**Background**

Small workshops, school laboratories and builders of handling machines need a ready-made axis that moves a gripper, glue head or cutter along a straight line. The product is a motorised linear module with a stepper motor, sold from a catalogue and bolted to the customer's machine bed. The maker is a machining shop, building 1,000 a year. It has no grinding, and one fitter builds each module with hand tools and an arbor press.

**Goals**

- Stroke of 250 mm, level, at 333 mm/s with 51 N of thrust.
- Payload of 15 kg, its centre of gravity up to 50 mm from the middle of the tool face in any direction.
- 40 mm of travel per motor turn, as customers' controllers are already set.
- Return to a position within ±0.1 mm.
- A home signal and a limit signal at each end for a 24 V controller. A broken limit lead must stop the axis.
- Running past a limit at full speed must damage nothing.
- Dust and chips falling from above must stay out of the guide and drive.
- Routine greasing of the guide and adjustment of the drive from outside, with the module bolted down.

**Constraints**

- Leads aside, at most 570 mm long, 90 mm wide and 145 mm high. Tool face at most 65 mm above the bed. Nothing below the bed's surface.
- At most 4 kg with motor.
- Bed: M5 screws from below, in two rows 54 mm apart at 40 mm pitch.
- Tool: four M5 screws on 45 mm along the travel by 42 mm across, and two 3 mm dowels set diagonally, 30 mm apart along the travel and 42 mm across.
- Motor: the customers' stock NEMA 23 stepper, 57 mm square and 81 mm long, 8 mm shaft 21 mm long, 1.9 N m holding, on a 48 V driver.
- Indoor use.

# The design

**What the load asks**

Fifteen kilograms weigh about 150 N. With the centre of gravity 50 mm to one side, they roll the carriage with 7.4 N m. At 333 mm/s the load and carriage hold ½ × 15.4 × 0.333² = 0.85 J. If the motor does not brake, end buffers must absorb that. I estimate 3.2 mm of squash, so the peak force is 2 × 0.85 / 0.0032 = 530 N. With the load 50 mm above the tool face and 79 mm above the buffers, this pitches the carriage with 42 N m, the guide's worst case.

**Belt or screw, and which way up**

A ball screw of 40 mm lead needs a nut of some 38 mm across. Above a guide whose top is at 21.5 mm, that alone reaches about 60 mm, before any table. A toothed belt is lower, but only on edge. Laid flat round 16-tooth wheels, both runs must pass over the guide block, and the loop tops out near 50 mm. On edge the 12 mm belt ends at 34.5 mm, and the tool face comes to 55.5 mm.

The guide is one wide rail, 42 mm across, with one long block. The roll moment puts 7.4 / 0.042 = 176 N on each side; a 15 mm rail would see nearly three times that. Two separate rails would need aligning. The 42 N m crash puts about 1.1 kN on each half of the 57 mm steel body; the block's rating of 8.9 kN allows 8.9 × 57 / 6 = 85 N m. The rail is 355 mm long: stroke, 11 mm of overtravel each way, a 73.8 mm block and 4.6 mm spare at each end.

**Getting 40 mm from a motor turn**

A pulley straight on the motor would be 40/π = 12.7 mm across. Bored for the 8 mm shaft, it keeps 2.4 mm of wall before teeth are cut, and the belt's tension hangs on the motor's bearings. I use a 16-tooth pulley at 5 mm pitch, 80 mm a turn, and halve the speed with spur gears of 17 and 34 teeth, module 1. The motor shaft then carries only a stock pinion.

The motor stands upright on the drive housing. Hung below it would enter the bed; lying across, its body and shaft would take 81 + 21 = 102 mm of the 90 mm allowed.

At full speed, 500 rpm, I expect 0.9 N m from the motor. That is 0.9 × 2π / 0.04 = 141 N, about 120 N after losses, for the 51 N asked. With the driver at 2.8 A peak the motor holds 1.34 N m, or about 200 N at the belt, whose working pull is 216 N. A driver set for the full 1.9 N m would reach nearly 300 N. The buyer has yet to confirm the 2.8 A setting; without it the belt must be wider. Its maker must also confirm the 330 N that the tight run carries with its preset tension.

Without grinding, the gears' centres gather errors from housing, bridge and axle, and the belt's pull opens them further. The motor's pilot bore is therefore 0.25 mm longer toward the gear, and the fitter slides the motor in until 0.02 mm of backlash is left.

**Wheels, axles and tension**

Each belt span is set to 130 N. With the carriage close to the pulley and the motor stalled, the axle sees up to 2 × 130 + 200 = 460 N, and the gear adds 160 N higher up. Just above its collar the 5.98 mm axle carries at most (460 × 8 + 160 × 17.75) / 21 = 310 MPa. Mild steel would bend; quenched and tempered 42CrMo4 holds one stall with more than half its yield in hand. The collar's corner is drawn sharp: it needs a radius, and its fatigue has to be worked out. Both wheels use the same turned axle.

The drive axle stands in a milled 6061 bridge, pinned and bolted up into the housing. The idler's axle stands in a holder keyed into the base. A self-locking M4 screw through the end plate draws it back.

The belt is open. Its ends lie in teeth milled in the saddle, and a plate clamps six teeth of each, at (200 + 130) / 6 = 55 N a tooth.

**Keeping dust out**

The table must reach the drive through the top of the body. A bellows would take length at both ends of the stroke. A stainless band, 30 × 0.15 mm, instead covers a 26 mm opening, held by magnet strips. Inside the table two acetal shoes lift it over the keel and two lay it down and wipe it. Its tightest bend has a 75 mm radius: 0.075 / 75 = 0.1 % strain, about 200 MPa in hardened steel.

**How the pieces are made**

- Base and side covers: 6063-T6 extrusions, since each keeps one section over 425 mm. The base is milled where rail and ends seat. One cover section serves both sides.
- End block, motor housing, bridge, pulley, idler holder, saddle and table: milled 6061-T6, with pockets open to the cutter and rounded corners.
- Lid, table cap, belt clamp plates and sensor brackets: laser-cut 5052. Flag and band clamps: laser-cut DC01 steel. None needs more than one bend, so no press tools.
- Drive gear: C45, turned and hobbed. Bearing spacer: turned brass. Shoes: moulded acetal with 1° of draft.
- Bought: guide, motor, pinion, idler, belt, bearings, band, magnets, buffers, switches, plugs, lead clips, grease fittings and fasteners.

**Signals, leads and grease**

Three slotted switches hang from nuts in the far cover's slot, and a flag on the carriage passes through them. The limits conduct while lit, so a broken lead reads as a trip. They act 1 mm past the stroke, 10 mm before the buffers. Switch leads run along the base to a clip; the motor's lead runs down the housing's end. All four end in keyed plugs. No cable moves. Grease enters at a nipple on the table and reaches the block through table, saddle and a short tube.

**Assembly and service**

Rail, tensioner and the two ends go on the base first, then saddle and belt, all in the open. Motor, mesh and lid follow, then covers, table, band, cap and switches. The belt's clamps lie behind the near cover, which carries no switches. To retension, the fitter eases the motor's screws, turns the tension screw and sets the mesh again.

**Check against the brief**

- Stroke 250 mm and 40 mm a turn: met.
- 333 mm/s with 51 N: met by calculation, about 120 N available.
- 15 kg at 50 mm: met by calculation, 42 N m at worst against the guide's 85 N m.
- ±0.1 mm: to be tested. I estimate up to 0.065 mm of gear play at the table. A full step is 0.2 mm, so the driver must microstep. Belt stretch and the motor's lag under load are still to be added.
- Signals and broken lead: met, provided the controller reads an open limit circuit as a trip.
- Overrun: to be tested. Braking should take 8.5 of the 10 mm. Unbraked, the buffers' squash leaves 1.4 mm of rail beyond the block.
- Dust: to be tested. The top is closed except for 0.4 mm gaps round the tool pads, and each cover has two 9 × 3 mm vents facing sideways.
- Greasing from outside: met. Adjustment from outside: to be tested. The tension screw and the motor's screws are within reach, but each retensioning costs a mesh setting, and with the lid facing the bed that must be judged by the play at the carriage, where 0.02 mm shows as 0.015 mm. If that proves too fine, the housing needs an opening at the mesh.
- Size: met, 517 mm over the lead clip, 79.5 mm over the switch brackets and the cover screws, 128.3 mm high, tool face 55.5 mm, nothing below the bed.
- Mass: met at about 3.4 kg, estimated. My own budget of 3.0 kg is missed; rail and motor take 2.0 kg of it.
- Bed, tool and motor patterns: met. Bed screws may enter 7.5 mm at most, because their threads open under the guide block.
- 1,000 a year with hand tools: not shown. The processes suit it, but hours and cost must be worked out.
- Indoor use: met, with anodised aluminium and blackened, plated or greased steel.

Two more weak spots remain. The covers are screwed only at their ends, and I estimate that 65 N at mid-length pushes one against the table's keel, 1.2 mm away. Their 1.2 mm wall must be thickened before release. Belt tension also leans both axles inward, so the belt rides against the upper flanges; the lean has to be calculated and the axles' bores tilted against it.

design.py (build123d, millimetres) builds the pieces and their assembly, and ends with product, the parts list, where each made piece names the folder of its shop programs. Its other words: bodies: what moves as one, the first standing still; joins: how the copies of a body hold; joints: a tree, each at 0 in the pose drawn; stops: copies that meet at the end of a range; couples: gears, screws, belts and cables; cables: drawn only; order: each copy with the way it comes from, and how far; show: about six seconds of the product at work; stands: false if it is held, hung or bolted down; mounted: what a wall, door or bench holds; bends: pressed aside as the other moves; in_place: wound, tied or threaded where it sits; carries: the load of its use; yearly: how many are made in a year; spec: the ratings, loads, sizes and flows of such a product; drives: what moves each axis; tools: tool points with their payload; tolerances: datums, sizes and fits that matter, by piece. Part 1 of 2:

FILE: design.py
"""GMP65 belt slide: 250 mm stroke, 40 mm lead, 57 mm stepper standing on the drive housing."""

import math

from build123d import *


# ---- Main sizes: x from the idler end, z from the base's underside, the flag on +y
STROKE = 250
IDLER_MARGIN = 101  # idler end to the carriage's middle at the end of its stroke
MOTOR_MARGIN = 159
LENGTH = IDLER_MARGIN + STROKE + MOTOR_MARGIN
HOME_X = IDLER_MARGIN + STROKE
OVERTRAVEL = 11  # from each end of the stroke to the buffers
CARRIAGE_X = 254
WIDTH = 65
HEIGHT = 43
END_PLATE_T = 7
HOUSING_L = 78
HOUSING_X = LENGTH - HOUSING_L
BODY_L = HOUSING_X - END_PLATE_T
BODY_X = END_PLATE_T + BODY_L / 2
MOTOR_X = 481
IDLER_X = 28
LEAD_IN, EDGE_BREAK = 0.5, 0.3

# ---- Metric screws, by thread, and dowel pins
PITCH = {2.5: 0.45, 3: 0.5, 4: 0.7, 5: 0.8}
TAP_DRILL = {2.5: 2.05, 3: 2.5, 4: 3.3, 5: 4.2}
CLEAR = {2.5: 2.9, 3: 3.4, 4: 4.5}
RUN_OUT = 2.5  # pitches of core hole under a blind thread
CAP_HEAD = {2.5: (4.5, 2), 3: (5.5, 2.5), 4: (7, 3)}  # ISO 4762: head, key
BUTTON_HEAD = {3: (5.7, 1.65, 2), 4: (7.6, 2.2, 2.5)}  # ISO 7380: head, height, key
COLLAR_D, COLLAR_T = 6.9, 0.7  # ISO 7380-2 M3
SINK_D, SINK = 7.6, 4.4  # counterbore for an M4 cap screw
WASHER_D, WASHER_T = 9, 0.8  # ISO 7089 M4 and ISO 7093 M3
WASHER_BORE = {3: 3.2, 4: 4.3}
NUT_AF, NUT_T = 5.5, 1.8  # DIN 562 M3
SENSOR_NUT_AF, SENSOR_NUT_T = 5, 2  # ISO 4032 M2.5
PIN_D, PIN_L = 3, 8  # ISO 2338
PIN_TIGHT, PIN_FREE = PIN_D - 0.02, PIN_D + 0.02  # reamed

# ---- Guide: wide miniature rail with one long block, MGW15H
RAIL_L, RAIL_W, RAIL_H = 355, 42, 9.5
RAIL_X = IDLER_MARGIN + STROKE / 2
RAIL_PITCH, RAIL_ROWS, RAIL_PAIRS = 40, 23, 9
RAIL_SINK_D, RAIL_SINK = 8, 4.5
RAIL_TRACK_Z, RAIL_TRACK_R = 6.5, 1.5
BLOCK_L, BLOCK_STEEL_L, BLOCK_W, BLOCK_H = 73.8, 57, 60, 16
BLOCK_GAP, BLOCK_PLAY, BLOCK_SEAL_STEP = 3.4, 0.03, 0.4
BLOCK_HOLES, BLOCK_THREAD = (35, 45), 4.5
PORT_Z, PORT_THREAD = BLOCK_H - 3.2, 4  # the M3 grease port in its end cap

# ---- Base
SEAT_Z, SEAT_W = 5.5, RAIL_W + 0.1
LEDGE_Z = 7.5
BASE_H, BASE_BEVEL = 13.5, 1.5
WALL_Y = 30.65  # the walls' inside, milled with the rail's seat; it centres both ends
LIP_Y, LIP_Z = 31.5, 16  # backs the cover's lower edge along its whole length
KEYWAY_W, KEYWAY_Z = 16, 1.5
RELIEF_Y, RELIEF_H = (15, 22.4), 4
DIE_R = 0.4  # least corner radius of the extrusions
# The M5 mounting threads open under the guide block: a screw may go in 7.5 at most.
MOUNT_FIRST, MOUNT_PITCH, MOUNT_PAIRS = 117, 40, 9  # counted from the motor end
MOUNT_ROWS = 54
FEET, FOOT_THREAD = (10, 21), 8  # screws into the arms, from the base's ends

# ---- Side covers
COVER_Y, COVER_TOP, COVER_R = 32.4, 42.8, 3.5
COVER_T, COVER_THREAD, SKIRT_PLAY = 1.2, 6, 0.05
COVER_SEAM = 0.2
COVER_L = BODY_L - 2 * COVER_SEAM
OPENING, SILL_T = 26, 0.9  # between the sills that carry the magnet strips
MAGNET_W, MAGNET_T = 4, 1
SLOT_Z, SLOT_MOUTH = 33.5, 3.2
SLOT_W, SLOT_DEPTH, SLOT_WALL = 6, 2.3, 1  # takes DIN 562 M3 nuts
VENT_L, VENT_W, VENT_END = 9, 3, 7  # through the slot's floor, near each end
GROOVE_Z, GROOVE_DEPTH = 27, 0.4
COVER_SCREW_END, COVER_SCREW_Z = 7, 20.5

# ---- Cover strip: a stainless sealing band that lies on the magnets and is lifted through the table
STRIP_W, STRIP_T = 30, 0.15
STRIP_END = 5  # screw to end
CREST_R, VALLEY_R, STRIP_SLOPE = 130, 75, math.radians(15.5)  # its wave inside the table
WAVE_X, WAVE_H = (CREST_R + VALLEY_R) * math.sin(STRIP_SLOPE), (CREST_R + VALLEY_R) * (1 - math.cos(STRIP_SLOPE))
CLAMP_X = (12.5, 435)
CLAMP_L, CLAMP_W, CLAMP_T, CLAMP_PITCH = 11, 34, 1.5, 20
CLAMP_R = (1, 3)  # outer and inner corners

# ---- Belt and wheels: HTD 5M, 16 teeth
BELT_PITCH, BELT_W, BELT_Z = 5, 12, 28.5
BELT_BACK, BELT_LAND = 1.17, 0.57  # outside and inside the pitch line
BELT_TOOTH = [(1.8, 0), (1.5, 0.35), (1.4, 1), (1.05, 1.6), (0.45, 2)]  # half a tooth: along the belt, below the land
GAP_W, GAP_H, GAP_R = 3.2, 2.16, 0.35  # its gap in a wheel or clamp, and the round of the gap's lips
TEETH = 16
PITCH_R = TEETH * BELT_PITCH / (2 * math.pi)
TIP_R = PITCH_R - BELT_LAND
WHEEL_FACE, FLANGE_D, FLANGE_T = 13, 28, 1

# ---- Reduction 2 to 1, for 40 mm a motor turn
MODULE, PINION_TEETH, GEAR_TEETH, PRESSURE_ANGLE = 1, 17, 34, math.radians(20)
PINION_BACKLASH, GEAR_BACKLASH = 0.05, 0  # the stock pinion's teeth are thinned, the gear's are cut full
RATIO = GEAR_TEETH / PINION_TEETH
PULLEY_X = MOTOR_X - MODULE * (PINION_TEETH + GEAR_TEETH) / 2
CENTRES = PULLEY_X - IDLER_X
BELT_TEETH = round(2 * CENTRES / BELT_PITCH) + TEETH
PINION_FACE, PINION_HUB_D, PINION_HUB, PINION_SCREW_L = 10, 14, 8, 4
BEARING_BORE, BEARING_D, BEARING_W = 6, 13, 5  # 686
RING_D, SHIELD_D = 8.2, 11.25  # its inner ring and shield
RING_PLAY = 0.025  # the outer rings are bonded in an F7 seat, which closes as the pulley is pressed on
HUB_L = 16  # over both bearings of a wheel
HUB_Z = BELT_Z - HUB_L / 2
SPACER_D, SPACER_BORE, SPACER_L = 8, 6.2, HUB_L - 2 * BEARING_W
SLEEVE_D, SLEEVE_PRESS, SLEEVE_L = 16, 0.05, (HUB_L + WHEEL_FACE) / 2  # knurled; the gear is the pulley's upper flange
FLARE_D, FLARE_H = 31, 0.5  # that flange is flared from its rim, so the gear's teeth stand clear of the belt's edge
TEETH_Z = SLEEVE_L + FLARE_H
GEAR_FACE, GEAR_D, GEAR_BORE = 5.5, MODULE * (GEAR_TEETH + 2), 11.5
GEAR_RECESS_D, GEAR_RECESS = 26, 3.5

# ---- Axle of both wheels, idler holder and drive bridge
AXLE_FOOT_D, AXLE_FOOT_L, AXLE_PRESS, AXLE_COLLAR = 6.5, 8, 0.035, 1
AXLE_D, AXLE_L, AXLE_THREAD = BEARING_BORE - 0.02, AXLE_COLLAR + HUB_L - 0.2, 6.5
AXLE_Z = HUB_Z - AXLE_COLLAR
HOLDER_BACK, HOLDER_FRONT, HOLDER_W, HOLDER_R = 17.5, 12, 26, 2
HOLDER_T = LEDGE_Z - SEAT_Z - 0.06  # the wings slide under the end block, which keeps them from lifting
HOLDER_SPINE_W, HOLDER_H = 13, AXLE_Z - SEAT_Z
HOLDER_KEY_W, HOLDER_KEY_H = KEYWAY_W - 0.4, 2
TAKE_UP, TENSION_THREAD = 2, 10.5  # the holder draws in by so much, and lets out 3
BRIDGE_L, BRIDGE_W, BRIDGE_T, BRIDGE_R, BRIDGE_THREAD = 16, 60, 8.5, 1, 9
BRIDGE_SCREW_X, BRIDGE_PIN_X, BRIDGE_ROWS = -2.5, 5, 51

# ---- Saddle, from the block's top
SADDLE_Z = SEAT_Z + BLOCK_H
SADDLE_L, SADDLE_W, SADDLE_T, SADDLE_H = 84, 54, 6, 18.5
POST_L, POST_H, SADDLE_R = 5, 10, 3.2  # the posts meet the buffers
LEG_Y, CORE_L, CORE_Y, CORE_Z, CORE_R = 18, 19, 23, 6, 1.6  # the core takes the table's screws and spans the belt's near run
CHANNEL_H, FAR_WAY, ANVIL_Y = 13.3, (9, 15.2), -8  # the anvil is the toothed wall, from its lands to here
FAR_WAY_H = 14.3  # the return run passes clear, also when it rides on the wheels' upper flanges
ROOF_X, ROOF_Y = 26, 4
ANVIL_GAPS = [(k - 7.5) * BELT_PITCH for k in range(16)]
PRESSER_L, PRESSER_T, PRESSER_R, PRESSER_Z = 30, 3, 1, (0.7, 18.7)  # each clamp plate holds six teeth
PRESSER_X, PRESSER_PITCH, PRESSER_SCREW_Z, PRESSER_THREAD = 26.5, 24, 15.8, 8
BELT_SQUEEZE = 0.15
PRESSER_Y = BELT_SQUEEZE - PITCH_R - BELT_BACK

# ---- Table
TABLE_L, TABLE_W, TABLE_R, TABLE_BEVEL = 116, 58, 5, 1.5
TABLE_Z, TABLE_TOP, PAD_Z, NOTCH_Z = 43.5, 51.5, 55.5, 45.5
PAD_L, PAD_W, PAD_R, PAD_PITCH = 20, 9, 1, (40, 42)
TOOL_HOLES = (45, PAD_PITCH[1])  # M5
DOWEL_PITCH, DOWEL_D, DOWEL_DEPTH = 30, 3, 8  # H7
DOWELS = [(side * DOWEL_PITCH / 2, side * PAD_PITCH[1] / 2) for side in (-1, 1)]
KEEL_L, KEEL_W, KEEL_R, KEEL_Z = 47, 23.6, 2, SADDLE_Z + SADDLE_H  # reaches down between the covers
TABLE_SCREWS, TABLE_SCREW_Z, TABLE_THREAD = (10, 11), 45, 8.5
TABLE_PINS = [(side * 20, -side * 6) for side in (-1, 1)]
STRIP_WAY, WAY_X, WAY_R = 33, 48, 2.6  # the strip's way under the cap
WEB_X, WEB_Z = 14, 49
HOLLOW_X, HOLLOW_W = 32, 52
SHOE_L, SHOE_W, SHOE_T, SHOE_R, SHOE_EDGE_R, SHOE_DRAFT = 9, 32, 3, 3, 1, 1
SHOE_SINK_D, SHOE_SINK = 6.1, 1.85
LIFTER_X, WIPER_X = WEB_X + SHOE_L / 2, WAY_X + SHOE_L / 2  # two shoes lift the strip, two lay it down and wipe it
LIFTER_Z = HEIGHT + WAVE_H - CREST_R + math.sqrt((CREST_R - SHOE_EDGE_R) ** 2 - (WEB_X + SHOE_L - SHOE_EDGE_R) ** 2) + SHOE_EDGE_R - SHOE_T
WIPER_Z = HEIGHT + VALLEY_R - math.sqrt((VALLEY_R - STRIP_T - SHOE_EDGE_R) ** 2 - (WAVE_X - WAY_X - SHOE_EDGE_R) ** 2) - SHOE_EDGE_R + SHOE_T
CAP_T, CAP_PLAY, CAP_SCREWS = 0.8, 0.4, (10, PAD_PITCH[1])
CAP_L, CAP_W, CAP_R = TABLE_L - 2 * TABLE_BEVEL, TABLE_W - 2 * TABLE_BEVEL, TABLE_R - TABLE_BEVEL
FLAG_Z = TABLE_TOP + CAP_T
FLAG_W, FLAG_T, FLAG_Y = 18, 0.8, (17, 39)
FLAG_DROP = 30

# ---- Grease goes from a nipple on the table's far side through table, saddle and a short tube to the block's port
GREASE_X, GREASE_Z, GREASE_D = 11.5, 46, 2
SEAL_D, SEAL_CORD, SEAL_SINK = 4.5, 1, 0.8  # O-ring 2.5 x 1 between table and saddle
STUD_L, FITTING_BORE = 3, 1
NIPPLE_AF, NIPPLE_HEX, NIPPLE_L = 4, 1.5, 3.5
ELBOW_W, ELBOW_H, ELBOW_AXIS, BARB_D, BARB_L, TUBE_D = 5, 6, 3.5, 2, 4, 3.2
ELBOWS_Z = (SEAT_Z + PORT_Z, SADDLE_Z + PRESSER_SCREW_Z)
TUBE_L = ELBOWS_Z[1] - ELBOWS_Z[0] - ELBOW_W

# ---- Arms by which the end block and the housing reach into the body
ARM_Y, ARM_R, ARM_FILLET = (22.5, WALL_Y - 0.05), 0.8, 6.3
BUFFER_D, BUFFER_L, BUFFER_STUD, BUFFER_THREAD = 10, 15, 6, 7
BUFFER_Y, BUFFER_Z = 22.5, 26.5
ARM_IN, ARM_Z = BUFFER_Y - BUFFER_D / 2, BUFFER_Z + BUFFER_D / 2
ARM_PAD_Z, ARM_TOP_Y = (17.8, 24), 26.5  # the cover lies on the pad; above it the arm leans away from the slot
ARM_REACH = OVERTRAVEL + SADDLE_L / 2 + BUFFER_L  # from the end of the stroke to a buffer's seat
IDLER_ARM_L = IDLER_MARGIN - ARM_REACH - END_PLATE_T
MOTOR_ARM_L = HOUSING_X - HOME_X - ARM_REACH
TOE_L, TOE_Z = IDLER_ARM_L, 19.5  # the housing's arms run on under the buffers
ROOM_TOP, ROOM_R = 38.5, 4.2

# ---- End block
END_R, END_FOOT_R, END_BEVEL = 3, 1, 0.6
END_HOLES_Z, END_HOLES_PITCH, END_THREAD = 12.5, 32, 12  # two M4 for the user
TENSION_SINK_D, TENSION_SINK = 7.5, 6
END_ROOM_Z, END_ROOM_X = 17, 2
BOSS_L, PERCH_W, PERCH_R = CLAMP_L, OPENING - 0.4, 2  # the strip is clamped on the perch
HOLDER_WAY, HOLDER_STOP = HOLDER_SPINE_W + 0.2, IDLER_X - HOLDER_BACK - TAKE_UP

# ---- Motor housing, from the face that meets the body
MOTOR_Z, MOTOR_SEAT_X, MOTOR_SEAT_R, DECK_BEVEL = 47, 18.5, 3, 0.8
STEP_X, STEP_Z, HOUSING_R = 26, 10, 5
AXIS_X, GEAR_X = MOTOR_X - HOUSING_X, PULLEY_X - HOUSING_X
HOUSING_WALL, HOUSING_FRONT, CHAMBER_R, CHAMBER_Z = 2, 3, 5.3, 45
COLUMN_Y, COLUMN_X = 19.5, 67.5  # columns under the motor's screws
WINDOW_W, WINDOW_Z = 33, 12  # belt way
GEAR_BAY_D, GEAR_BAY_Z = GEAR_D + 1.5, HUB_Z + TEETH_Z + GEAR_FACE + 0.6
LID_T, LID_PLAY, LID_THREAD = 1, 0.25, 6
LID_ROWS, LID_REAR_X = (24, 49), 72  # two screws into the bridge, two into the rear columns

# ---- Motor: NEMA 23 face and shaft
MOTOR_W, MOTOR_L, MOTOR_FLANGE, MOTOR_FLANGE_R = 57, 81, 5, 4
MOTOR_BOLTS = 47.14
MOTOR_HOLE, MOTOR_THREAD = 5, 7.5
PILOT_D, PILOT_H, PILOT_BORE = 38.1, 1.6, 38.15
MESH_SLIDE = 0.25  # the pilot's bore is so much longer toward the gear; the motor slides in it to set the mesh
MOTOR_FRONT, MOTOR_REAR, MOTOR_SEAM = 14, 12, 0.3
FLUTE_EDGE, FLUTE_ROOT, FLUTE_R = 17, (21, 19), 1.5
ROTOR_D, ROTOR_GAP = 35, 0.2
SHAFT_D, SHAFT_L, SHAFT_FLAT, SHAFT_FLAT_L = 8, 21, 0.5, 15
DISC_D, DISC_HOLE, DISC_T = 52, 9, 0.3
TIE_AT, TIE_D, TIE_SINK = (14, 25), 4.2, 2
OUTLET_Y, OUTLET_W, OUTLET_OUT, OUTLET_Z = -5, 12, 7, (70, 76)

# ---- Sensors, leads and plugs
SENSOR_L, SENSOR_W, SENSOR_H, SENSOR_FOOT = 18, 11, 12, 3.5
FORK_T, FORK_GAP, FORK_DEPTH, SENSOR_PITCH = 5, 5, 7, 13
BOOT_D, BOOT_L, BOOT_NOTCH = 4, 2.5, 5  # open, so that a sensor comes off with its plug
LIMIT_PAST, HOME_SHORT = 1, 2  # the limits trip so far beyond the stroke, the home sensor so far short of its end
SENSORS_X = (IDLER_MARGIN - LIMIT_PAST - FLAG_W / 2, HOME_X - HOME_SHORT - FLAG_W / 2, HOME_X + LIMIT_PAST + FLAG_W / 2)
BRACKET_W, BRACKET_T, BRACKET_Z, BRACKET_OUT, BRACKET_PITCH = 19, 1.2, (14, 38), 13, 8
SENSOR_OUT = BRACKET_T + 0.2 + SENSOR_W / 2
SENSOR_Y, SENSOR_Z = COVER_Y + SENSOR_OUT, BRACKET_Z[0] + BRACKET_T
MOTOR_LEAD_D, SENSOR_LEAD_D = 5, 2.8
CLIP_W, CLIP_T, CLIP_SCREW, CLIP_END, CLIP_THREAD = 10, 1.2, 10.5, 15.5, 6.8
MOTOR_CLIP_D, MOTOR_CLIP_AT = MOTOR_LEAD_D, (14.5, 28)  # y and z on the housing's end
SENSOR_CLIP_D, SENSOR_CLIP_X = 6, 414  # on a nut in the far cover's slot
MOTOR_PLUG, SENSOR_PLUG = (4, 3.96, 18, 8), (3, 2.5, 14, 5.5)  # poles, pitch, length, height
MOTOR_PLUG_Y, SENSOR_PLUGS_X, SENSOR_PLUGS_Y = 38, 486, (38, 49, 60)

UP = (Align.CENTER, Align.CENTER, Align.MIN)
DOWN = (Align.CENTER, Align.CENTER, Align.MAX)


# ---- Outlines are lists of corners (u, v, radius)
def box_outline(u0, u1, v0, v1, radius=0):
    return [(u0, v0, radius), (u1, v0, radius), (u1, v1, radius), (u0, v1, radius)]


def mirrored(corners):
    return [(-u, v, radius) for u, v, radius in reversed(corners)]


def symmetric(half):
    """The whole outline from its half at positive u, listed anticlockwise."""
    return half + mirrored(half)


def pair(corners):
    return [corners, mirrored(corners)]


def grid(along, across):
    return [(x * along / 2, y * across / 2) for x, y in ((-1, -1), (1, -1), (1, 1), (-1, 1))]


def rows(stations, across):
    return [(x, y) for x in stations for y in (-across / 2, across / 2)]


def outline(corners, plane=Plane.XY):
    with BuildSketch() as shape:
        Polygon(*[corner[:2] for corner in corners], align=None)
        for u, v, radius in corners:
            if radius:
                fillet(shape.vertices().sort_by_distance((u, v, 0))[0], radius)
    face = shape.sketch.face()
    return plane * (face if face.normal_at().Z > 0 else -face)


def facing(point, normal):
    """A place whose z points out of the work."""
    return Plane(origin=point, z_dir=normal).location


def thread_hole(size, depth):
    """A blind tapped hole with its core hole, going down from the origin."""
    with BuildPart(mode=Mode.PRIVATE) as hole:
        Cylinder(size / 2, depth, align=DOWN)
        Cylinder(TAP_DRILL[size] / 2, depth + RUN_OUT * PITCH[size], align=DOWN)
    return hole.part


def tapped(holes):
    """Cutters for blind tapped holes given as (mouth, outward normal, size, depth)."""
    return [thread_hole(size, depth).moved(facing(point, normal)) for point, normal, size, depth in holes]


# ---- Body
RAIL_HOLES = rows([(k - (RAIL_PAIRS - 1) / 2) * RAIL_PITCH for k in range(RAIL_PAIRS)], RAIL_ROWS)
SEAT_HOLES = [(RAIL_X - END_PLATE_T + x, y) for x, y in RAIL_HOLES]
MOUNT_HOLES = rows([LENGTH - END_PLATE_T - MOUNT_FIRST - k * MOUNT_PITCH for k in range(MOUNT_PAIRS)], MOUNT_ROWS)
FOOT_HOLES = rows([*FEET, *[BODY_L - x for x in FEET]], MOUNT_ROWS)


def base_section(stock=0):
    """stock: what the extrusion carries on the rail seat, the ledges, the walls' inside and the underside."""
    side, seat, ledge, wall = WIDTH / 2, SEAT_Z + stock, LEDGE_Z + stock, WALL_Y - stock
    return symmetric([
        (RELIEF_Y[0], -stock, 0), (RELIEF_Y[0], RELIEF_H, 1), (RELIEF_Y[1], RELIEF_H, 1), (RELIEF_Y[1], -stock, 0),
        (side - BASE_BEVEL - stock, -stock, 0), (side, BASE_BEVEL, DIE_R),
        (side, BASE_H - BASE_BEVEL, DIE_R), (LIP_Y, BASE_H, DIE_R), (LIP_Y, LIP_Z, DIE_R), (wall, LIP_Z, stock),
        (wall, ledge, stock), (SEAT_W / 2 - stock, ledge, 0), (SEAT_W / 2 - stock, seat, 0),
        (KEYWAY_W / 2, seat, 0), (KEYWAY_W / 2, KEYWAY_Z, 1)])


def make_base():
    with BuildPart() as base:
        extrude(outline(base_section(), Plane.YZ), amount=BODY_L)
        with Locations(*SEAT_HOLES):
            Cylinder(4 / 2, SEAT_Z, align=UP, mode=Mode.SUBTRACT)
        with Locations(*MOUNT_HOLES):
            Cylinder(5 / 2, LEDGE_Z, align=UP, mode=Mode.SUBTRACT)
        with Locations(*FOOT_HOLES):
            Cylinder(CLEAR[4] / 2, LEDGE_Z, align=UP, mode=Mode.SUBTRACT)
            Cylinder(SINK_D / 2, SINK, align=UP, mode=Mode.SUBTRACT)
    return base.part


COVER_HOLES_X = (COVER_SCREW_END - BODY_L / 2, BODY_L / 2 - COVER_SCREW_END)
VENTS_X = (VENT_END - BODY_L / 2, BODY_L / 2 - VENT_END)
VENT_DEPTH = SLOT_DEPTH + 2 * SLOT_WALL


def cover_section():
    inner, lip, bottom, skirt = COVER_Y - COVER_T, COVER_Y - SLOT_WALL, BASE_H + COVER_SEAM, LIP_Y + SKIRT_PLAY
    floor, mouth, slot = lip - SLOT_DEPTH, SLOT_MOUTH / 2, SLOT_W / 2
    back, rib = floor - SLOT_WALL, slot + SLOT_WALL
    edge, rebate, sill, under = OPENING / 2, OPENING / 2 + MAGNET_W + DIE_R, HEIGHT - MAGNET_T, COVER_TOP - COVER_T
    return [
        (skirt, bottom, DIE_R), (COVER_Y, bottom, DIE_R),
        (COVER_Y, GROOVE_Z - GROOVE_DEPTH, 0), (COVER_Y - GROOVE_DEPTH, GROOVE_Z, 0), (COVER_Y, GROOVE_Z + GROOVE_DEPTH, 0),
        (COVER_Y, SLOT_Z - mouth, DIE_R), (lip, SLOT_Z - mouth, DIE_R), (lip, SLOT_Z - slot, DIE_R), (floor, SLOT_Z - slot, DIE_R),
        (floor, SLOT_Z + slot, DIE_R), (lip, SLOT_Z + slot, DIE_R), (lip, SLOT_Z + mouth, DIE_R), (COVER_Y, SLOT_Z + mouth, DIE_R),
        (COVER_Y, COVER_TOP, COVER_R), (rebate + DIE_R, COVER_TOP, DIE_R), (rebate, sill, DIE_R), (edge, sill, DIE_R), (edge, sill - SILL_T, DIE_R),
        (rebate + SILL_T, sill - SILL_T, DIE_R), (rebate + 2 * SILL_T, under, DIE_R), (inner, under, COVER_R - COVER_T),
        (inner, SLOT_Z + rib, DIE_R), (back, SLOT_Z + rib, 1), (back, SLOT_Z - rib, 1), (inner, SLOT_Z - rib, DIE_R),
        (inner, LIP_Z + COVER_T, DIE_R), (skirt, LIP_Z + COVER_SEAM, DIE_R)]


def make_side_cover():
    with BuildPart() as cover:
        extrude(outline(cover_section(), Plane.YZ), amount=COVER_L / 2, both=True)
        with Locations(*[facing((x, COVER_Y, COVER_SCREW_Z), (0, 1, 0)) for x in COVER_HOLES_X]):
            Hole(CLEAR[3] / 2, COVER_T)
        with BuildSketch(Plane.XZ.offset(-COVER_Y)):
            with Locations(*[(x, SLOT_Z) for x in VENTS_X]):
                SlotOverall(VENT_L, VENT_W)
        extrude(amount=VENT_DEPTH, mode=Mode.SUBTRACT)
    return cover.part


CLAMP_OUTLINE = [(x, y, CLAMP_R[x > 0]) for x, y in grid(CLAMP_L, CLAMP_W)]


def make_strip_clamp():
    with BuildPart() as clamp:
        extrude(outline(CLAMP_OUTLINE), amount=CLAMP_T)
        with Locations(*rows([0], CLAMP_PITCH)):
            Hole(CLEAR[3] / 2)
    return clamp.part


# ---- The two ends
ARM_FLANK = [
    (ARM_Y[1], LEDGE_Z, ARM_R), (ARM_Y[1], LIP_Z + EDGE_BREAK, ARM_FILLET), (COVER_Y - COVER_T, ARM_PAD_Z[0], ARM_R), (COVER_Y - COVER_T, ARM_PAD_Z[1], ARM_R),
    (ARM_TOP_Y, ARM_Z, ARM_R), (ARM_IN, ARM_Z, BUFFER_D / 2)]
ARM_OUTLINES = pair([(ARM_Y[0], LEDGE_Z, ARM_R), *ARM_FLANK, (ARM_IN, ARM_Z - BUFFER_D, BUFFER_D / 2)])
TOE_OUTLINES = pair(box_outline(*ARM_Y, LEDGE_Z, TOE_Z, ARM_R))
BOSS_OUTLINE = symmetric([*ARM_FLANK, (ARM_IN, END_ROOM_Z, ROOM_R)])
PERCH_OUTLINE = symmetric([(PERCH_W / 2, ROOM_TOP, PERCH_R), (PERCH_W / 2, HEIGHT, EDGE_BREAK)])
END_OUTLINE = symmetric([(WIDTH / 2, 0, END_FOOT_R), (WIDTH / 2, HEIGHT, END_R)])
END_ROOM = box_outline(-ARM_IN, ARM_IN, END_ROOM_Z, ROOM_TOP, ROOM_R)
WINDOW = box_outline(-WINDOW_W / 2, WINDOW_W / 2, WINDOW_Z, ROOM_TOP, ROOM_R)
HOUSING_PLAN = [(0, -WIDTH / 2, 0), (HOUSING_L, -WIDTH / 2, HOUSING_R), (HOUSING_L, WIDTH / 2, HOUSING_R), (0, WIDTH / 2, 0)]
INSIDE_X, INSIDE_Y = HOUSING_L - HOUSING_WALL, WIDTH / 2 - HOUSING_WALL
BRIDGE_Z = AXLE_Z - BRIDGE_T
CHAMBERS = {  # outline and ceiling, all open below
    name: (box_outline(x0, x1, -y, y, CHAMBER_R), z) for name, (x0, x1, y, z) in {
        "lid's recess": (HOUSING_FRONT, INSIDE_X, INSIDE_Y, STEP_Z + LID_T),
        "bridge's seat": (HOUSING_FRONT, COLUMN_X, INSIDE_Y, AXLE_Z),
        "front bay": (HOUSING_FRONT, GEAR_X - BRIDGE_L / 2, INSIDE_Y, ROOM_TOP),
        "pulley's room": (HOUSING_FRONT, AXIS_X, COLUMN_Y, ROOM_TOP),
        "pinion's room": (GEAR_X + BRIDGE_L / 2, COLUMN_X, INSIDE_Y, CHAMBER_Z),
        "rear bay": (AXIS_X, INSIDE_X, COLUMN_Y, CHAMBER_Z)}.items()}
LID_OUTLINE = box_outline(HOUSING_FRONT + LID_PLAY, INSIDE_X - LID_PLAY, LID_PLAY - INSIDE_Y, INSIDE_Y - LID_PLAY, CHAMBER_R)
LID_SCREWS = rows([GEAR_X], LID_ROWS[0]) + rows([LID_REAR_X], LID_ROWS[1])
BRIDGE_OUTLINE = box_outline(-BRIDGE_L / 2, BRIDGE_L / 2, -BRIDGE_W / 2, BRIDGE_W / 2, BRIDGE_R)
BRIDGE_SCREWS, BRIDGE_PINS = rows([BRIDGE_SCREW_X], BRIDGE_ROWS), rows([BRIDGE_PIN_X], BRIDGE_ROWS)


def arm_holes(face, way):
    """Threads across the arms, which run from x = face in the direction way."""
    from_below = [((face + way * x, y, LEDGE_Z), (0, 0, -1), 4, FOOT_THREAD) for x, y in rows(FEET, MOUNT_ROWS)]
    for_covers = [((face + way * COVER_SCREW_END, side * (COVER_Y - COVER_T), COVER_SCREW_Z), (0, side, 0), 3, COVER_THREAD) for side in (-1, 1)]
    return from_below + for_covers


def buffer_holes(seat, way):
    return [((seat, side * BUFFER_Y, BUFFER_Z), (way, 0, 0), 3, BUFFER_THREAD) for side in (-1, 1)]


def make_end_block():
    inner_face = Plane.YZ.offset(END_PLATE_T)
    with BuildPart() as block:
        extrude(outline(END_OUTLINE, Plane.YZ), amount=END_PLATE_T)
        chamfer(block.faces().sort_by(Axis.X)[0].edges(), END_BEVEL)
        for boss in (BOSS_OUTLINE, PERCH_OUTLINE):
            extrude(outline(boss, inner_face), amount=BOSS_L)
        for arm in ARM_OUTLINES:
            extrude(outline(arm, inner_face), amount=IDLER_ARM_L)
        extrude(outline(END_ROOM, Plane.YZ.offset(END_ROOM_X)), amount=END_PLATE_T - END_ROOM_X, mode=Mode.SUBTRACT)
        with Locations((HOLDER_STOP, 0, LEDGE_Z)):
            Box(BOSS_L, HOLDER_WAY, END_ROOM_Z - LEDGE_Z, align=(Align.MIN, Align.CENTER, Align.MIN), mode=Mode.SUBTRACT)
        with Locations(facing((0, 0, END_HOLES_Z), (-1, 0, 0))):
            CounterBoreHole(CLEAR[4] / 2, TENSION_SINK_D / 2, TENSION_SINK)
        with Locations(*[(x, y, HEIGHT) for x, y in rows([CLAMP_X[0]], CLAMP_PITCH)]):
            Cylinder(3 / 2, HEIGHT - ROOM_TOP, align=DOWN, mode=Mode.SUBTRACT)
        user_holes = [((x, y, END_HOLES_Z), (-1, 0, 0), 4, END_THREAD) for x, y in rows([0], END_HOLES_PITCH)]
        add(tapped(user_holes + arm_holes(END_PLATE_T, 1) + buffer_holes(END_PLATE_T + IDLER_ARM_L, 1)), mode=Mode.SUBTRACT)
    return block.part


PILOT_CENTRES = [(AXIS_X, 0), (AXIS_X - MESH_SLIDE, 0)]
CLIP_HOLE = ((HOUSING_L, MOTOR_CLIP_AT[0] + CLIP_SCREW, MOTOR_CLIP_AT[1]), (1, 0, 0), 4, CLIP_THREAD)


def make_motor_housing():
    side_view = [
        (0, 0), (STEP_X, 0), (STEP_X, STEP_Z), (HOUSING_L, STEP_Z), (HOUSING_L, MOTOR_Z),
        (MOTOR_SEAT_X, MOTOR_Z), (MOTOR_SEAT_X, HEIGHT), (0, HEIGHT)]
    with BuildPart() as housing:
        with BuildSketch(Plane.XZ):
            Polygon(*side_view, align=None)
        extrude(amount=WIDTH / 2, both=True)
        fillet(housing.edges().filter_by(Axis.X).group_by(Axis.Z)[-1], MOTOR_SEAT_R)
        with Locations(*[Location((0, y, HEIGHT), (45, 0, 0)) for y in (-WIDTH / 2, WIDTH / 2)]):
            Box(2 * MOTOR_SEAT_X, DECK_BEVEL * math.sqrt(2), DECK_BEVEL * math.sqrt(2), mode=Mode.SUBTRACT)
        with Locations(Location((MOTOR_SEAT_X, 0, MOTOR_Z), (0, 45, 0))):
            Box(DECK_BEVEL * math.sqrt(2), WIDTH, DECK_BEVEL * math.sqrt(2), mode=Mode.SUBTRACT)
        extrude(outline(HOUSING_PLAN), amount=MOTOR_Z, mode=Mode.INTERSECT)
        for arm, toe in zip(ARM_OUTLINES, TOE_OUTLINES):
            extrude(outline(arm, Plane.YZ), amount=-MOTOR_ARM_L)
            extrude(outline(toe, Plane.YZ), amount=-TOE_L)
        for chamber, ceiling in CHAMBERS.values():
            extrude(outline(chamber), amount=ceiling, mode=Mode.SUBTRACT)
        extrude(outline(WINDOW, Plane.YZ), amount=HOUSING_FRONT, mode=Mode.SUBTRACT)
        with Locations((GEAR_X, 0)):
            Cylinder(GEAR_BAY_D / 2, GEAR_BAY_Z, align=UP, mode=Mode.SUBTRACT)
        with Locations(*[(x, y, MOTOR_Z) for x, y in PILOT_CENTRES]):
            CounterSinkHole(PILOT_BORE / 2, PILOT_BORE / 2 + LEAD_IN, MOTOR_Z - ROOM_TOP, 90)
        with Locations(*[(x, y, HEIGHT) for x, y in rows([CLAMP_X[1] - HOUSING_X], CLAMP_PITCH)]):
            Cylinder(3 / 2, HEIGHT - ROOM_TOP, align=DOWN, mode=Mode.SUBTRACT)
        with Locations(*[(GEAR_X + x, y, AXLE_Z) for x, y in BRIDGE_PINS]):
            Cylinder(PIN_TIGHT / 2, PIN_L / 2, align=UP, mode=Mode.SUBTRACT)
        motor_holes = [((AXIS_X + x, y, MOTOR_Z), (0, 0, 1), 4, MOTOR_THREAD) for x, y in grid(MOTOR_BOLTS, MOTOR_BOLTS)]
        bridge_holes = [((GEAR_X + x, y, AXLE_Z), (0, 0, -1), 4, BRIDGE_THREAD) for x, y in BRIDGE_SCREWS]
        lid_holes = [((x, y, STEP_Z + LID_T), (0, 0, -1), 3, LID_THREAD) for x, y in LID_SCREWS[2:]]
        add(tapped(motor_holes + bridge_holes + lid_holes + [CLIP_HOLE] + arm_holes(0, -1) + buffer_holes(-MOTOR_ARM_L, -1)), mode=Mode.SUBTRACT)
    return housing.part


def make_housing_lid():
    with BuildPart() as lid:
        extrude(outline(LID_OUTLINE), amount=LID_T)
        with Locations(*LID_SCREWS):
            Hole(CLEAR[3] / 2)
    return lid.part


# ---- Drive and idler
def make_drive_bridge():
    with BuildPart() as bridge:
        extrude(outline(BRIDGE_OUTLINE), amount=BRIDGE_T)
        for places, diameter in (([(0, 0)], AXLE_FOOT_D), (BRIDGE_PINS, PIN_FREE)):
            with Locations(*[(x, y, BRIDGE_T) for x, y in places]):
                CounterSinkHole(diameter / 2, diameter / 2 + EDGE_BREAK, counter_sink_angle=90)
        with Locations(*[facing((x, y, 0), (0, 0, -1)) for x, y in BRIDGE_SCREWS]):
            CounterBoreHole(CLEAR[4] / 2, SINK_D / 2, SINK)
        with Locations(*rows([0], LID_ROWS[0])):
            Hole(3 / 2)
    return bridge.part


HOLDER_OUTLINE = box_outline(-HOLDER_BACK, HOLDER_FRONT, -HOLDER_W / 2, HOLDER_W / 2, HOLDER_R)
TENSION_HOLE = [((-HOLDER_BACK, 0, END_HOLES_Z - SEAT_Z), (-1, 0, 0), 4, TENSION_THREAD)]


def make_idler_holder():
    with BuildPart() as holder:
        extrude(outline(HOLDER_OUTLINE), amount=HOLDER_T)
        with Locations(((HOLDER_FRONT - HOLDER_BACK) / 2, 0)):
            Box(HOLDER_BACK + HOLDER_FRONT, HOLDER_SPINE_W, HOLDER_H, align=UP)
            Box(HOLDER_BACK + HOLDER_FRONT, HOLDER_KEY_W, HOLDER_KEY_H, align=DOWN)
        with Locations((0, 0, HOLDER_H)):
            CounterSinkHole(AXLE_FOOT_D / 2, AXLE_FOOT_D / 2 + EDGE_BREAK, counter_sink_angle=90)
        add(tapped(TENSION_HOLE), mode=Mode.SUBTRACT)
    return holder.part


def make_wheel_axle():
    with BuildPart() as axle:
        Cylinder((AXLE_FOOT_D + AXLE_PRESS) / 2, AXLE_FOOT_L, align=DOWN)
        Cylinder(RING_D / 2, AXLE_COLLAR, align=UP)
        Cylinder(AXLE_D / 2, AXLE_L, align=UP)
        ends = axle.edges().filter_by(GeomType.CIRCLE).sort_by(Axis.Z)
        chamfer([ends[0], ends[-1]], EDGE_BREAK)
        add(tapped([((0, 0, AXLE_L), (0, 0, 1), 3, AXLE_THREAD)]), mode=Mode.SUBTRACT)
    return axle.part


def make_bearing_spacer():
    with BuildPart() as spacer:
        Cylinder(SPACER_D / 2, SPACER_L, align=UP)
        Hole(SPACER_BORE / 2)
    return spacer.part


def gear_section(teeth, backlash):
    """Involute teeth, one of them on +x."""
    pitch_r = MODULE * teeth / 2
    base_r, root_r, tip_r = pitch_r * math.cos(PRESSURE_ANGLE), pitch_r - 1.25 * MODULE, pitch_r + MODULE

    def flank(radius, side):
        roll = math.acos(min(base_r / radius, 1))
        half = (math.pi * MODULE / 2 - backlash) / (2 * pitch_r) + math.tan(PRESSURE_ANGLE) - PRESSURE_ANGLE - math.tan(roll) + roll
        return radius * math.cos(half), side * radius * math.sin(half)

    with BuildSketch() as tooth:
        with BuildLine():
            for side in (-1, 1):
                Spline(*[flank(base_r + (tip_r - base_r) * k / 4, side) for k in range(5)])
            RadiusArc(flank(tip_r, 1), flank(tip_r, -1), tip_r)
            Polyline(flank(base_r, -1), flank(root_r - MODULE, -1), flank(root_r - MODULE, 1), flank(base_r, 1))
        make_face()
    with BuildSketch() as section:
        Circle(root_r)
        with PolarLocations(0, teeth):
            add(tooth.sketch)
    return section.sketch


def make_drive_gear():
    with BuildPart() as gear:
        extrude(Plane.XY.offset(TEETH_Z) * gear_section(GEAR_TEETH, GEAR_BACKLASH), amount=GEAR_FACE)
        with Locations((0, 0, SLEEVE_L)):
            Cone(FLANGE_D / 2, FLARE_D / 2, FLARE_H, align=UP)
        Cylinder((SLEEVE_D + SLEEVE_PRESS) / 2, SLEEVE_L, align=UP)
        Cylinder((BEARING_D + RING_PLAY) / 2, HUB_L, align=UP, mode=Mode.SUBTRACT)
        chamfer(gear.edges().group_by(Axis.Z)[0], EDGE_BREAK)
        with Locations((0, 0, TEETH_Z + GEAR_FACE)):
            CounterBoreHole(GEAR_BORE / 2, GEAR_RECESS_D / 2, GEAR_RECESS)
    return gear.part


def wheel_section():
    """One gap lies on +y."""
    with BuildSketch() as section:
        Circle(TIP_R)
        with PolarLocations(TIP_R, TEETH, start_angle=90):
            SlotOverall(2 * GAP_H, GAP_W, mode=Mode.SUBTRACT)
        fillet([corner for corner in section.vertices() if corner.center().length > TIP_R - 0.01], GAP_R)
    return section.sketch


def make_drive_pulley():
    """About the middle of the belt's width."""
    with BuildPart() as pulley:
        extrude(wheel_section(), amount=WHEEL_FACE / 2, both=True)
        with Locations((0, 0, -WHEEL_FACE / 2)):
            Cylinder(FLANGE_D / 2, FLANGE_T, align=DOWN)
        with Locations((0, 0, WHEEL_FACE / 2)):
            CounterSinkHole(SLEEVE_D / 2, SLEEVE_D / 2 + LEAD_IN, counter_sink_angle=90)
    return pulley.part


# ---- Carriage
SADDLE_TOP = symmetric([
    (CORE_L / 2, -CORE_Y, 0), (CORE_L / 2, PRESSER_Y, CORE_R), (SADDLE_L / 2, PRESSER_Y, 0), (SADDLE_L / 2, ANVIL_Y, 0),
    (BLOCK_L / 2, ANVIL_Y, SADDLE_R), (BLOCK_L / 2, ROOF_Y, 0), (ROOF_X, ROOF_Y, SADDLE_R), (ROOF_X, LEG_Y, 0)])
SADDLE_BAYS = pair(box_outline(CORE_L / 2, SADDLE_L, ANVIL_Y, FAR_WAY[1], SADDLE_R))
SADDLE_WAISTS = [
    *pair(box_outline(CORE_L / 2, SADDLE_L / 2 - POST_L, -SADDLE_W, PRESSER_Y - EDGE_BREAK, SADDLE_R)),
    box_outline(POST_L - SADDLE_L / 2, SADDLE_L / 2 - POST_L, LEG_Y, SADDLE_W, SADDLE_R)]
PRESSER_SCREWS_X = [x + side * PRESSER_PITCH / 2 for x in (-PRESSER_X, PRESSER_X) for side in (-1, 1)]
PRESSER_HOLES = [((x, PRESSER_Y, PRESSER_SCREW_Z), (0, -1, 0), 3, PRESSER_THREAD) for x in PRESSER_SCREWS_X]


def near_way():
    """The belt's near run: its wall carries the teeth."""
    with BuildSketch() as way:
        with Locations((0, -TIP_R)):
            Rectangle(2 * SADDLE_L, LEG_Y - TIP_R, align=(Align.CENTER, Align.MAX))
        with Locations(*[(x, -TIP_R) for x in ANVIL_GAPS]):
            SlotOverall(2 * GAP_H, GAP_W, rotation=90)
        fillet([corner for corner in way.vertices() if abs(corner.Y + TIP_R) < 0.01 and abs(corner.X) < SADDLE_L / 2], GAP_R)
    return way.sketch


def make_saddle():
    with BuildPart() as saddle:
        for y0, y1 in ((-SADDLE_W / 2, -LEG_Y), (FAR_WAY[1], SADDLE_W / 2)):
            extrude(outline(box_outline(-SADDLE_L / 2, SADDLE_L / 2, y0, y1)), amount=POST_H)
        for waist in SADDLE_WAISTS:
            extrude(outline(waist, Plane.XY.offset(SADDLE_T)), amount=POST_H, mode=Mode.SUBTRACT)
        extrude(outline(SADDLE_TOP), amount=SADDLE_H)
        extrude(near_way(), amount=CHANNEL_H, mode=Mode.SUBTRACT)
        extrude(outline(box_outline(-SADDLE_L, SADDLE_L, *FAR_WAY)), amount=FAR_WAY_H, mode=Mode.SUBTRACT)
        for bay in SADDLE_BAYS:
            extrude(outline(bay), amount=CHANNEL_H, mode=Mode.SUBTRACT)
        extrude(outline(box_outline(-SADDLE_L, SADDLE_L, ANVIL_Y, FAR_WAY[1])), amount=CORE_Z, mode=Mode.SUBTRACT)
        with Locations(*grid(*BLOCK_HOLES)):
            Hole(CLEAR[4] / 2)
        with Locations(*TABLE_PINS):
            Hole(PIN_TIGHT / 2)
        with Locations((GREASE_X, 0, SADDLE_H)):
            CounterBoreHole(GREASE_D / 2, SEAL_D / 2, SEAL_SINK, SADDLE_H - PRESSER_SCREW_Z)
        with Locations(facing((BLOCK_L / 2, 0, PRESSER_SCREW_Z), (1, 0, 0))):
            Cylinder(TAP_DRILL[3] / 2, BLOCK_L / 2 - GREASE_X, align=DOWN, mode=Mode.SUBTRACT)
            Cylinder(3 / 2, PORT_THREAD, align=DOWN, mode=Mode.SUBTRACT)
        table_holes = [((x, y, SADDLE_H), (0, 0, 1), 4, TABLE_THREAD) for x, y in grid(*TABLE_SCREWS)]
        add(tapped(table_holes + PRESSER_HOLES), mode=Mode.SUBTRACT)
    return saddle.part


PRESSER_OUTLINE = box_outline(-PRESSER_L / 2, PRESSER_L / 2, *PRESSER_Z, PRESSER_R)
PRESSER_EYES = [(side * PRESSER_PITCH / 2, PRESSER_SCREW_Z) for side in (-1, 1)]


def make_clamp_plate():
    with BuildPart() as plate:
        extrude(outline(PRESSER_OUTLINE), amount=PRESSER_T)
        with Locations(*PRESSER_EYES):
            Hole(CLEAR[3] / 2)
    return plate.part


TABLE_OUTLINE = box_outline(-TABLE_L / 2, TABLE_L / 2, -TABLE_W / 2, TABLE_W / 2, TABLE_R)
KEEL = box_outline(-KEEL_L / 2, KEEL_L / 2, -KEEL_W / 2, KEEL_W / 2, KEEL_R)
PADS = [box_outline(x - PAD_L / 2, x + PAD_L / 2, y - PAD_W / 2, y + PAD_W / 2, PAD_R) for x, y in grid(*PAD_PITCH)]
WEB_WAY = box_outline(-HOLLOW_X, HOLLOW_X, -STRIP_WAY / 2, STRIP_WAY / 2, WAY_R)
LIFTER_SEATS = pair(box_outline(WEB_X, WAY_X, -STRIP_WAY / 2, STRIP_WAY / 2, WAY_R))
HOLLOWS = pair(box_outline(HOLLOW_X, WAY_X, -HOLLOW_W / 2, HOLLOW_W / 2, WAY_R))
STRIP_WINDOWS = pair(box_outline(KEEL_L / 2, WAY_X, -STRIP_WAY / 2, STRIP_WAY / 2, WAY_R))
WIPER_SEATS = pair(box_outline(WAY_X - SHOE_L, WAY_X + SHOE_L, -STRIP_WAY / 2, STRIP_WAY / 2, WAY_R))
NOTCHES = pair(box_outline(WAY_X, TABLE_L, -STRIP_WAY / 2, STRIP_WAY / 2))
SHOE_SCREWS = [(side * x, 0) for x in (LIFTER_X, WIPER_X) for side in (-1, 1)]


def make_table():
    """Drawn at its height above the base's underside."""
    with BuildPart() as table:
        extrude(outline(TABLE_OUTLINE, Plane.XY.offset(TABLE_Z)), amount=TABLE_TOP - TABLE_Z)
        chamfer(table.edges().group_by(Axis.Z)[-1], TABLE_BEVEL)
        extrude(outline(KEEL, Plane.XY.offset(KEEL_Z)), amount=TABLE_Z - KEEL_Z)
        for pad in PADS:
            extrude(outline(pad, Plane.XY.offset(TABLE_TOP)), amount=PAD_Z - TABLE_TOP)
        for rooms, floor, top in (([WEB_WAY], WEB_Z, TABLE_TOP), (LIFTER_SEATS + HOLLOWS, LIFTER_Z, TABLE_TOP), (STRIP_WINDOWS, TABLE_Z, TABLE_TOP), (WIPER_SEATS, TABLE_Z, WIPER_Z), (NOTCHES, TABLE_Z, NOTCH_Z)):
            for room in rooms:
                extrude(outline(room, Plane.XY.offset(floor)), amount=top - floor, mode=Mode.SUBTRACT)
        for places, diameter in ((grid(*TOOL_HOLES), 5), (grid(*CAP_SCREWS) + SHOE_SCREWS, 3)):
            with Locations(*[(x, y, PAD_Z) for x, y in places]):
                Hole(diameter / 2)
        with Locations(*[(x, y, WEB_Z) for x, y in grid(*TABLE_SCREWS)]):
            CounterBoreHole(CLEAR[4] / 2, SINK_D / 2, WEB_Z - TABLE_SCREW_Z)
        with Locations(*[facing((x, y, KEEL_Z), (0, 0, -1)) for x, y in TABLE_PINS]):
            CounterSinkHole(PIN_FREE / 2, PIN_FREE / 2 + EDGE_BREAK, counter_sink_angle=90)
        with Locations(*[(x, y, PAD_Z) for x, y in DOWELS]):
            CounterSinkHole(DOWEL_D / 2, DOWEL_D / 2 + EDGE_BREAK, DOWEL_DEPTH, 90)
        with Locations((GREASE_X, 0, KEEL_Z)):
            Cylinder(GREASE_D / 2, GREASE_Z - KEEL_Z, align=UP, mode=Mode.SUBTRACT)
        with Locations(facing((GREASE_X, TABLE_W / 2, GREASE_Z), (0, 1, 0))):
            Cylinder(TAP_DRILL[3] / 2, TABLE_W / 2, align=DOWN, mode=Mode.SUBTRACT)
            Cylinder(3 / 2, PORT_THREAD, align=DOWN, mode=Mode.SUBTRACT)
    return table.part


def make_strip_shoe():
    """Its back lies on z = 0; the strip runs over its rounded face."""
    with BuildPart() as shoe:
        with BuildSketch():
            RectangleRounded(SHOE_L, SHOE_W, SHOE_R)
        extrude(amount=SHOE_T, taper=SHOE_DRAFT)
        fillet(shoe.edges().group_by(Axis.Z)[-1], SHOE_EDGE_R)
        with Locations((0, 0, SHOE_T)):
            CounterBoreHole(CLEAR[3] / 2, SHOE_SINK_D / 2, SHOE_SINK)
    return shoe.part


def make_table_cap():
    with BuildPart() as cap:
        with BuildSketch():
            RectangleRounded(CAP_L, CAP_W, CAP_R)
            with Locations(*grid(*PAD_PITCH)):
                RectangleRounded(PAD_L + 2 * CAP_PLAY, PAD_W + 2 * CAP_PLAY, PAD_R + CAP_PLAY, mode=Mode.SUBTRACT)
            with Locations(*grid(*CAP_SCREWS)):
                Circle(CLEAR[3] / 2, mode=Mode.SUBTRACT)
        extrude(amount=CAP_T)
    return cap.part


FLAG_HOLES = [(x, y) for x, y in grid(*CAP_SCREWS) if y > 0]


def make_flag():
    root, out = FLAG_Y
    section = [(root, 0, 0), (out - FLAG_T, 0, FLAG_T), (out - FLAG_T, -FLAG_DROP, 0), (out, -FLAG_DROP, 0), (out, FLAG_T, 2 * FLAG_T), (root, FLAG_T, 0)]
    with BuildPart() as flag:
        extrude(outline(section, Plane.YZ), amount=FLAG_W / 2, both=True)
        with Locations(*FLAG_HOLES):
            Hole(CLEAR[3] / 2)
    return flag.part

def make_sensor_bracket():
    """Its back lies on y = 0; drawn at its height above the base's underside."""
    bottom, top = BRACKET_Z
    section = [(0, top, 0), (0, bottom, 2 * BRACKET_T), (BRACKET_OUT, bottom, 0), (BRACKET_OUT, SENSOR_Z, 0), (BRACKET_T, SENSOR_Z, BRACKET_T), (BRACKET_T, top, 0)]
    with BuildPart() as bracket:
        extrude(outline(section, Plane.YZ), amount=BRACKET_W / 2, both=True)
        with Locations(*[facing((side * BRACKET_PITCH / 2, BRACKET_T, SLOT_Z), (0, 1, 0)) for side in (-1, 1)]):
            Hole(CLEAR[3] / 2)
        with BuildSketch(Plane.XY.offset(bottom)):
            with Locations((0, BRACKET_OUT)):
                SlotCenterToCenter(2 * (BRACKET_OUT - SENSOR_OUT), BOOT_NOTCH, rotation=90)
            with Locations((-SENSOR_PITCH / 2, SENSOR_OUT), (SENSOR_PITCH / 2, SENSOR_OUT)):
                Circle(CLEAR[2.5] / 2)
        extrude(amount=BRACKET_T, mode=Mode.SUBTRACT)
    return bracket.part


# ---- Bought: guide
def rail_section(play=0):
    with BuildSketch(Plane.YZ) as section:
        Rectangle(RAIL_W + 2 * play, RAIL_H + play, align=(Align.CENTER, Align.MIN))
        with Locations((-RAIL_W / 2, RAIL_TRACK_Z), (RAIL_W / 2, RAIL_TRACK_Z)):
            Circle(RAIL_TRACK_R - play, mode=Mode.SUBTRACT)
    return section.sketch


def make_guide_rail():
    with BuildPart() as rail:
        extrude(rail_section(), amount=RAIL_L / 2, both=True)
        with Locations(*[(x, y, RAIL_H) for x, y in RAIL_HOLES]):
            CounterBoreHole(CLEAR[4] / 2, RAIL_SINK_D / 2, RAIL_SINK)
    return rail.part


def make_guide_block():
    with BuildPart() as block:
        with Locations((0, 0, BLOCK_GAP)):
            Box(BLOCK_STEEL_L, BLOCK_W, BLOCK_H - BLOCK_GAP, align=UP)
            Box(BLOCK_L, BLOCK_W - 2 * BLOCK_SEAL_STEP, BLOCK_H - BLOCK_GAP - BLOCK_SEAL_STEP, align=UP)  # ball returns and wipers
        extrude(rail_section(BLOCK_PLAY), amount=BLOCK_L / 2, both=True, mode=Mode.SUBTRACT)
        with Locations(*[(x, y, BLOCK_H) for x, y in grid(*BLOCK_HOLES)]):
            Hole(4 / 2, BLOCK_THREAD)
        with Locations(facing((BLOCK_L / 2, 0, PORT_Z), (1, 0, 0))):
            Hole(3 / 2, PORT_THREAD)
    return block.part


# ---- Bought: motor, its flange on z = 0 and its shaft pointing down
def motor_section(inset=0):
    side, (a, b) = MOTOR_W / 2 - inset, FLUTE_ROOT
    corner = [(side, FLUTE_EDGE), (a, b), (b, a), (FLUTE_EDGE, side)]
    return [(c * u - s * v, s * u + c * v, FLUTE_R) for c, s in ((1, 0), (0, 1), (-1, 0), (0, -1)) for u, v in corner]


def make_motor_front():
    with BuildPart() as front:
        with BuildSketch():
            RectangleRounded(MOTOR_W, MOTOR_W, MOTOR_FLANGE_R)
            with Locations(*grid(MOTOR_BOLTS, MOTOR_BOLTS)):
                Circle(MOTOR_HOLE / 2, mode=Mode.SUBTRACT)
        extrude(amount=MOTOR_FLANGE)
        extrude(outline(motor_section(), Plane.XY.offset(MOTOR_FLANGE)), amount=MOTOR_FRONT - MOTOR_FLANGE)
        Cylinder(PILOT_D / 2, PILOT_H, align=DOWN)
        Hole(SHAFT_D / 2 + 0.03)
    return front.part


def make_motor_stator():
    with BuildPart() as stator:
        extrude(outline(motor_section(MOTOR_SEAM), Plane.XY.offset(MOTOR_FRONT)), amount=MOTOR_L - MOTOR_FRONT - MOTOR_REAR)
        Hole(ROTOR_D / 2 + ROTOR_GAP)
    return stator.part


TIES = [(c * TIE_AT[0] - s * TIE_AT[1], s * TIE_AT[0] + c * TIE_AT[1]) for c, s in ((1, 0), (0, 1), (-1, 0), (0, -1))]


def make_motor_rear():
    with BuildPart() as rear:
        extrude(outline(motor_section(), Plane.XY.offset(MOTOR_L - MOTOR_REAR)), amount=MOTOR_REAR)
        chamfer(rear.edges().group_by(Axis.Z)[-1], LEAD_IN)
        with Locations((MOTOR_W / 2, OUTLET_Y, OUTLET_Z[0])):  # the lead leaves this hood downward
            Box(OUTLET_OUT, OUTLET_W, OUTLET_Z[1] - OUTLET_Z[0], align=(Align.MIN, Align.CENTER, Align.MIN))
        fillet(rear.edges().filter_by(Axis.Y).group_by(Axis.X)[-1].sort_by(Axis.Z)[-1], FLUTE_R)
        Hole(SHAFT_D / 2 + 0.03)
        with Locations(*[(x, y, MOTOR_L) for x, y in TIES]):
            Hole(TIE_D / 2, TIE_SINK)
    return rear.part


def make_motor_disc():
    with BuildPart() as disc:
        Cylinder(DISC_D / 2, DISC_T, align=UP)
        Hole(DISC_HOLE / 2)
    return disc.part


def make_motor_ties():
    with BuildPart() as heads:
        with Locations(*TIES):
            Cylinder(TIE_D / 2, TIE_SINK, align=DOWN)
        chamfer(heads.edges().group_by(Axis.Z)[-1], EDGE_BREAK)
        with BuildSketch():
            with Locations(*TIES):
                RegularPolygon(TIE_D / 4, 6)
        extrude(amount=-TIE_SINK / 2, mode=Mode.SUBTRACT)
    return heads.part


def make_motor_rotor():
    with BuildPart() as rotor:
        with Locations((0, 0, -SHAFT_L)):
            Cylinder(SHAFT_D / 2, SHAFT_L + MOTOR_L - MOTOR_REAR / 2, align=UP)
        chamfer(rotor.edges().group_by(Axis.Z)[0], LEAD_IN)
        with Locations((0, 0, MOTOR_FRONT + ROTOR_GAP)):
            Cylinder(ROTOR_D / 2, MOTOR_L - MOTOR_FRONT - MOTOR_REAR - 2 * ROTOR_GAP, align=UP)
        with Locations((SHAFT_D / 2, 0, -SHAFT_L)):
            Box(2 * SHAFT_FLAT, SHAFT_D, SHAFT_FLAT_L, align=UP, mode=Mode.SUBTRACT)
    return rotor.part


# ---- Bought: pinion, idler, belt and bearings
def make_pinion():
    """Its hub stands on z = 0, flush with the shaft's end."""
    with BuildPart() as pinion:
        extrude(Plane.XY.offset(PINION_HUB) * gear_section(PINION_TEETH, PINION_BACKLASH), amount=PINION_FACE)
        Cylinder(PINION_HUB_D / 2, PINION_HUB, align=UP)
        Hole(SHAFT_D / 2)
        with Locations(*[facing((0, 0, PINION_HUB / 2), way) for way in ((1, 0, 0), (0, 1, 0))]):
            Cylinder(4 / 2, PINION_HUB_D, align=UP, mode=Mode.SUBTRACT)
    return pinion.part


def make_idler_wheel():
    """With the outer rings of its bearings; about the middle of the belt's width."""
    with BuildPart() as wheel:
        extrude(wheel_section(), amount=WHEEL_FACE / 2, both=True)
        with Locations(*[(0, 0, side * (WHEEL_FACE + FLANGE_T) / 2) for side in (-1, 1)]):
            Cylinder(FLANGE_D / 2, FLANGE_T)
        Hole(RING_D / 2 + 0.05)
    return wheel.part


def make_idler_hub():
    """The inner rings of the idler's bearings, with their spacer."""
    with BuildPart() as hub:
        Cylinder(RING_D / 2, HUB_L)
        Hole(BEARING_BORE / 2)
    return hub.part


HALF_LOOP = BELT_TEETH * BELT_PITCH / 2
BELT_PHASE = (PULLEY_X + HALF_LOOP - CARRIAGE_X - ANVIL_GAPS[0]) % BELT_PITCH  # puts its teeth in the saddle's gaps


def belt_point(along, out):
    """The point so far along the loop, clockwise from the idler's far side, and so far outside the pitch line."""
    along, radius = along % (2 * HALF_LOOP), PITCH_R + out
    if along >= HALF_LOOP:
        x, y = belt_point(along - HALF_LOOP, out)
        return CENTRES - x, -y
    turn = max(along - CENTRES, 0) / PITCH_R
    return min(along, CENTRES) + radius * math.sin(turn), radius * math.cos(turn)


def wheel_turn(along):
    """Degrees that bring a wheel's gaps under the teeth, where the far run meets it."""
    return math.degrees((along - BELT_PHASE) % BELT_PITCH / PITCH_R)


def make_belt():
    """An open belt whose tails end at the saddle's core; drawn as one loop"""
    tooth = [(-along, depth) for along, depth in BELT_TOOTH] + BELT_TOOTH[::-1]
    teeth = [belt_point(BELT_PHASE + k * BELT_PITCH + along, -BELT_LAND - depth) for k in range(BELT_TEETH) for along, depth in tooth]
    with BuildSketch() as back:
        with Locations((CENTRES / 2, 0)):
            SlotCenterToCenter(CENTRES, 2 * (PITCH_R + BELT_BACK))
    with BuildPart() as belt:
        extrude(Face(back.wire(), [Wire.make_polygon(teeth)]), amount=BELT_W, dir=(0, 0, 1))
    return belt.part


def make_inner_ring():
    with BuildPart() as ring:
        Cylinder(RING_D / 2, BEARING_W, align=UP)
        Hole(BEARING_BORE / 2)
    return ring.part


def make_outer_ring():
    """With its balls and shields."""
    with BuildPart() as ring:
        Cylinder(BEARING_D / 2, BEARING_W, align=UP)
        Hole(RING_D / 2 + 0.05)
        with Locations((0, 0, 0), (0, 0, BEARING_W)):
            Cylinder(SHIELD_D / 2, 0.6, mode=Mode.SUBTRACT)
    return ring.part
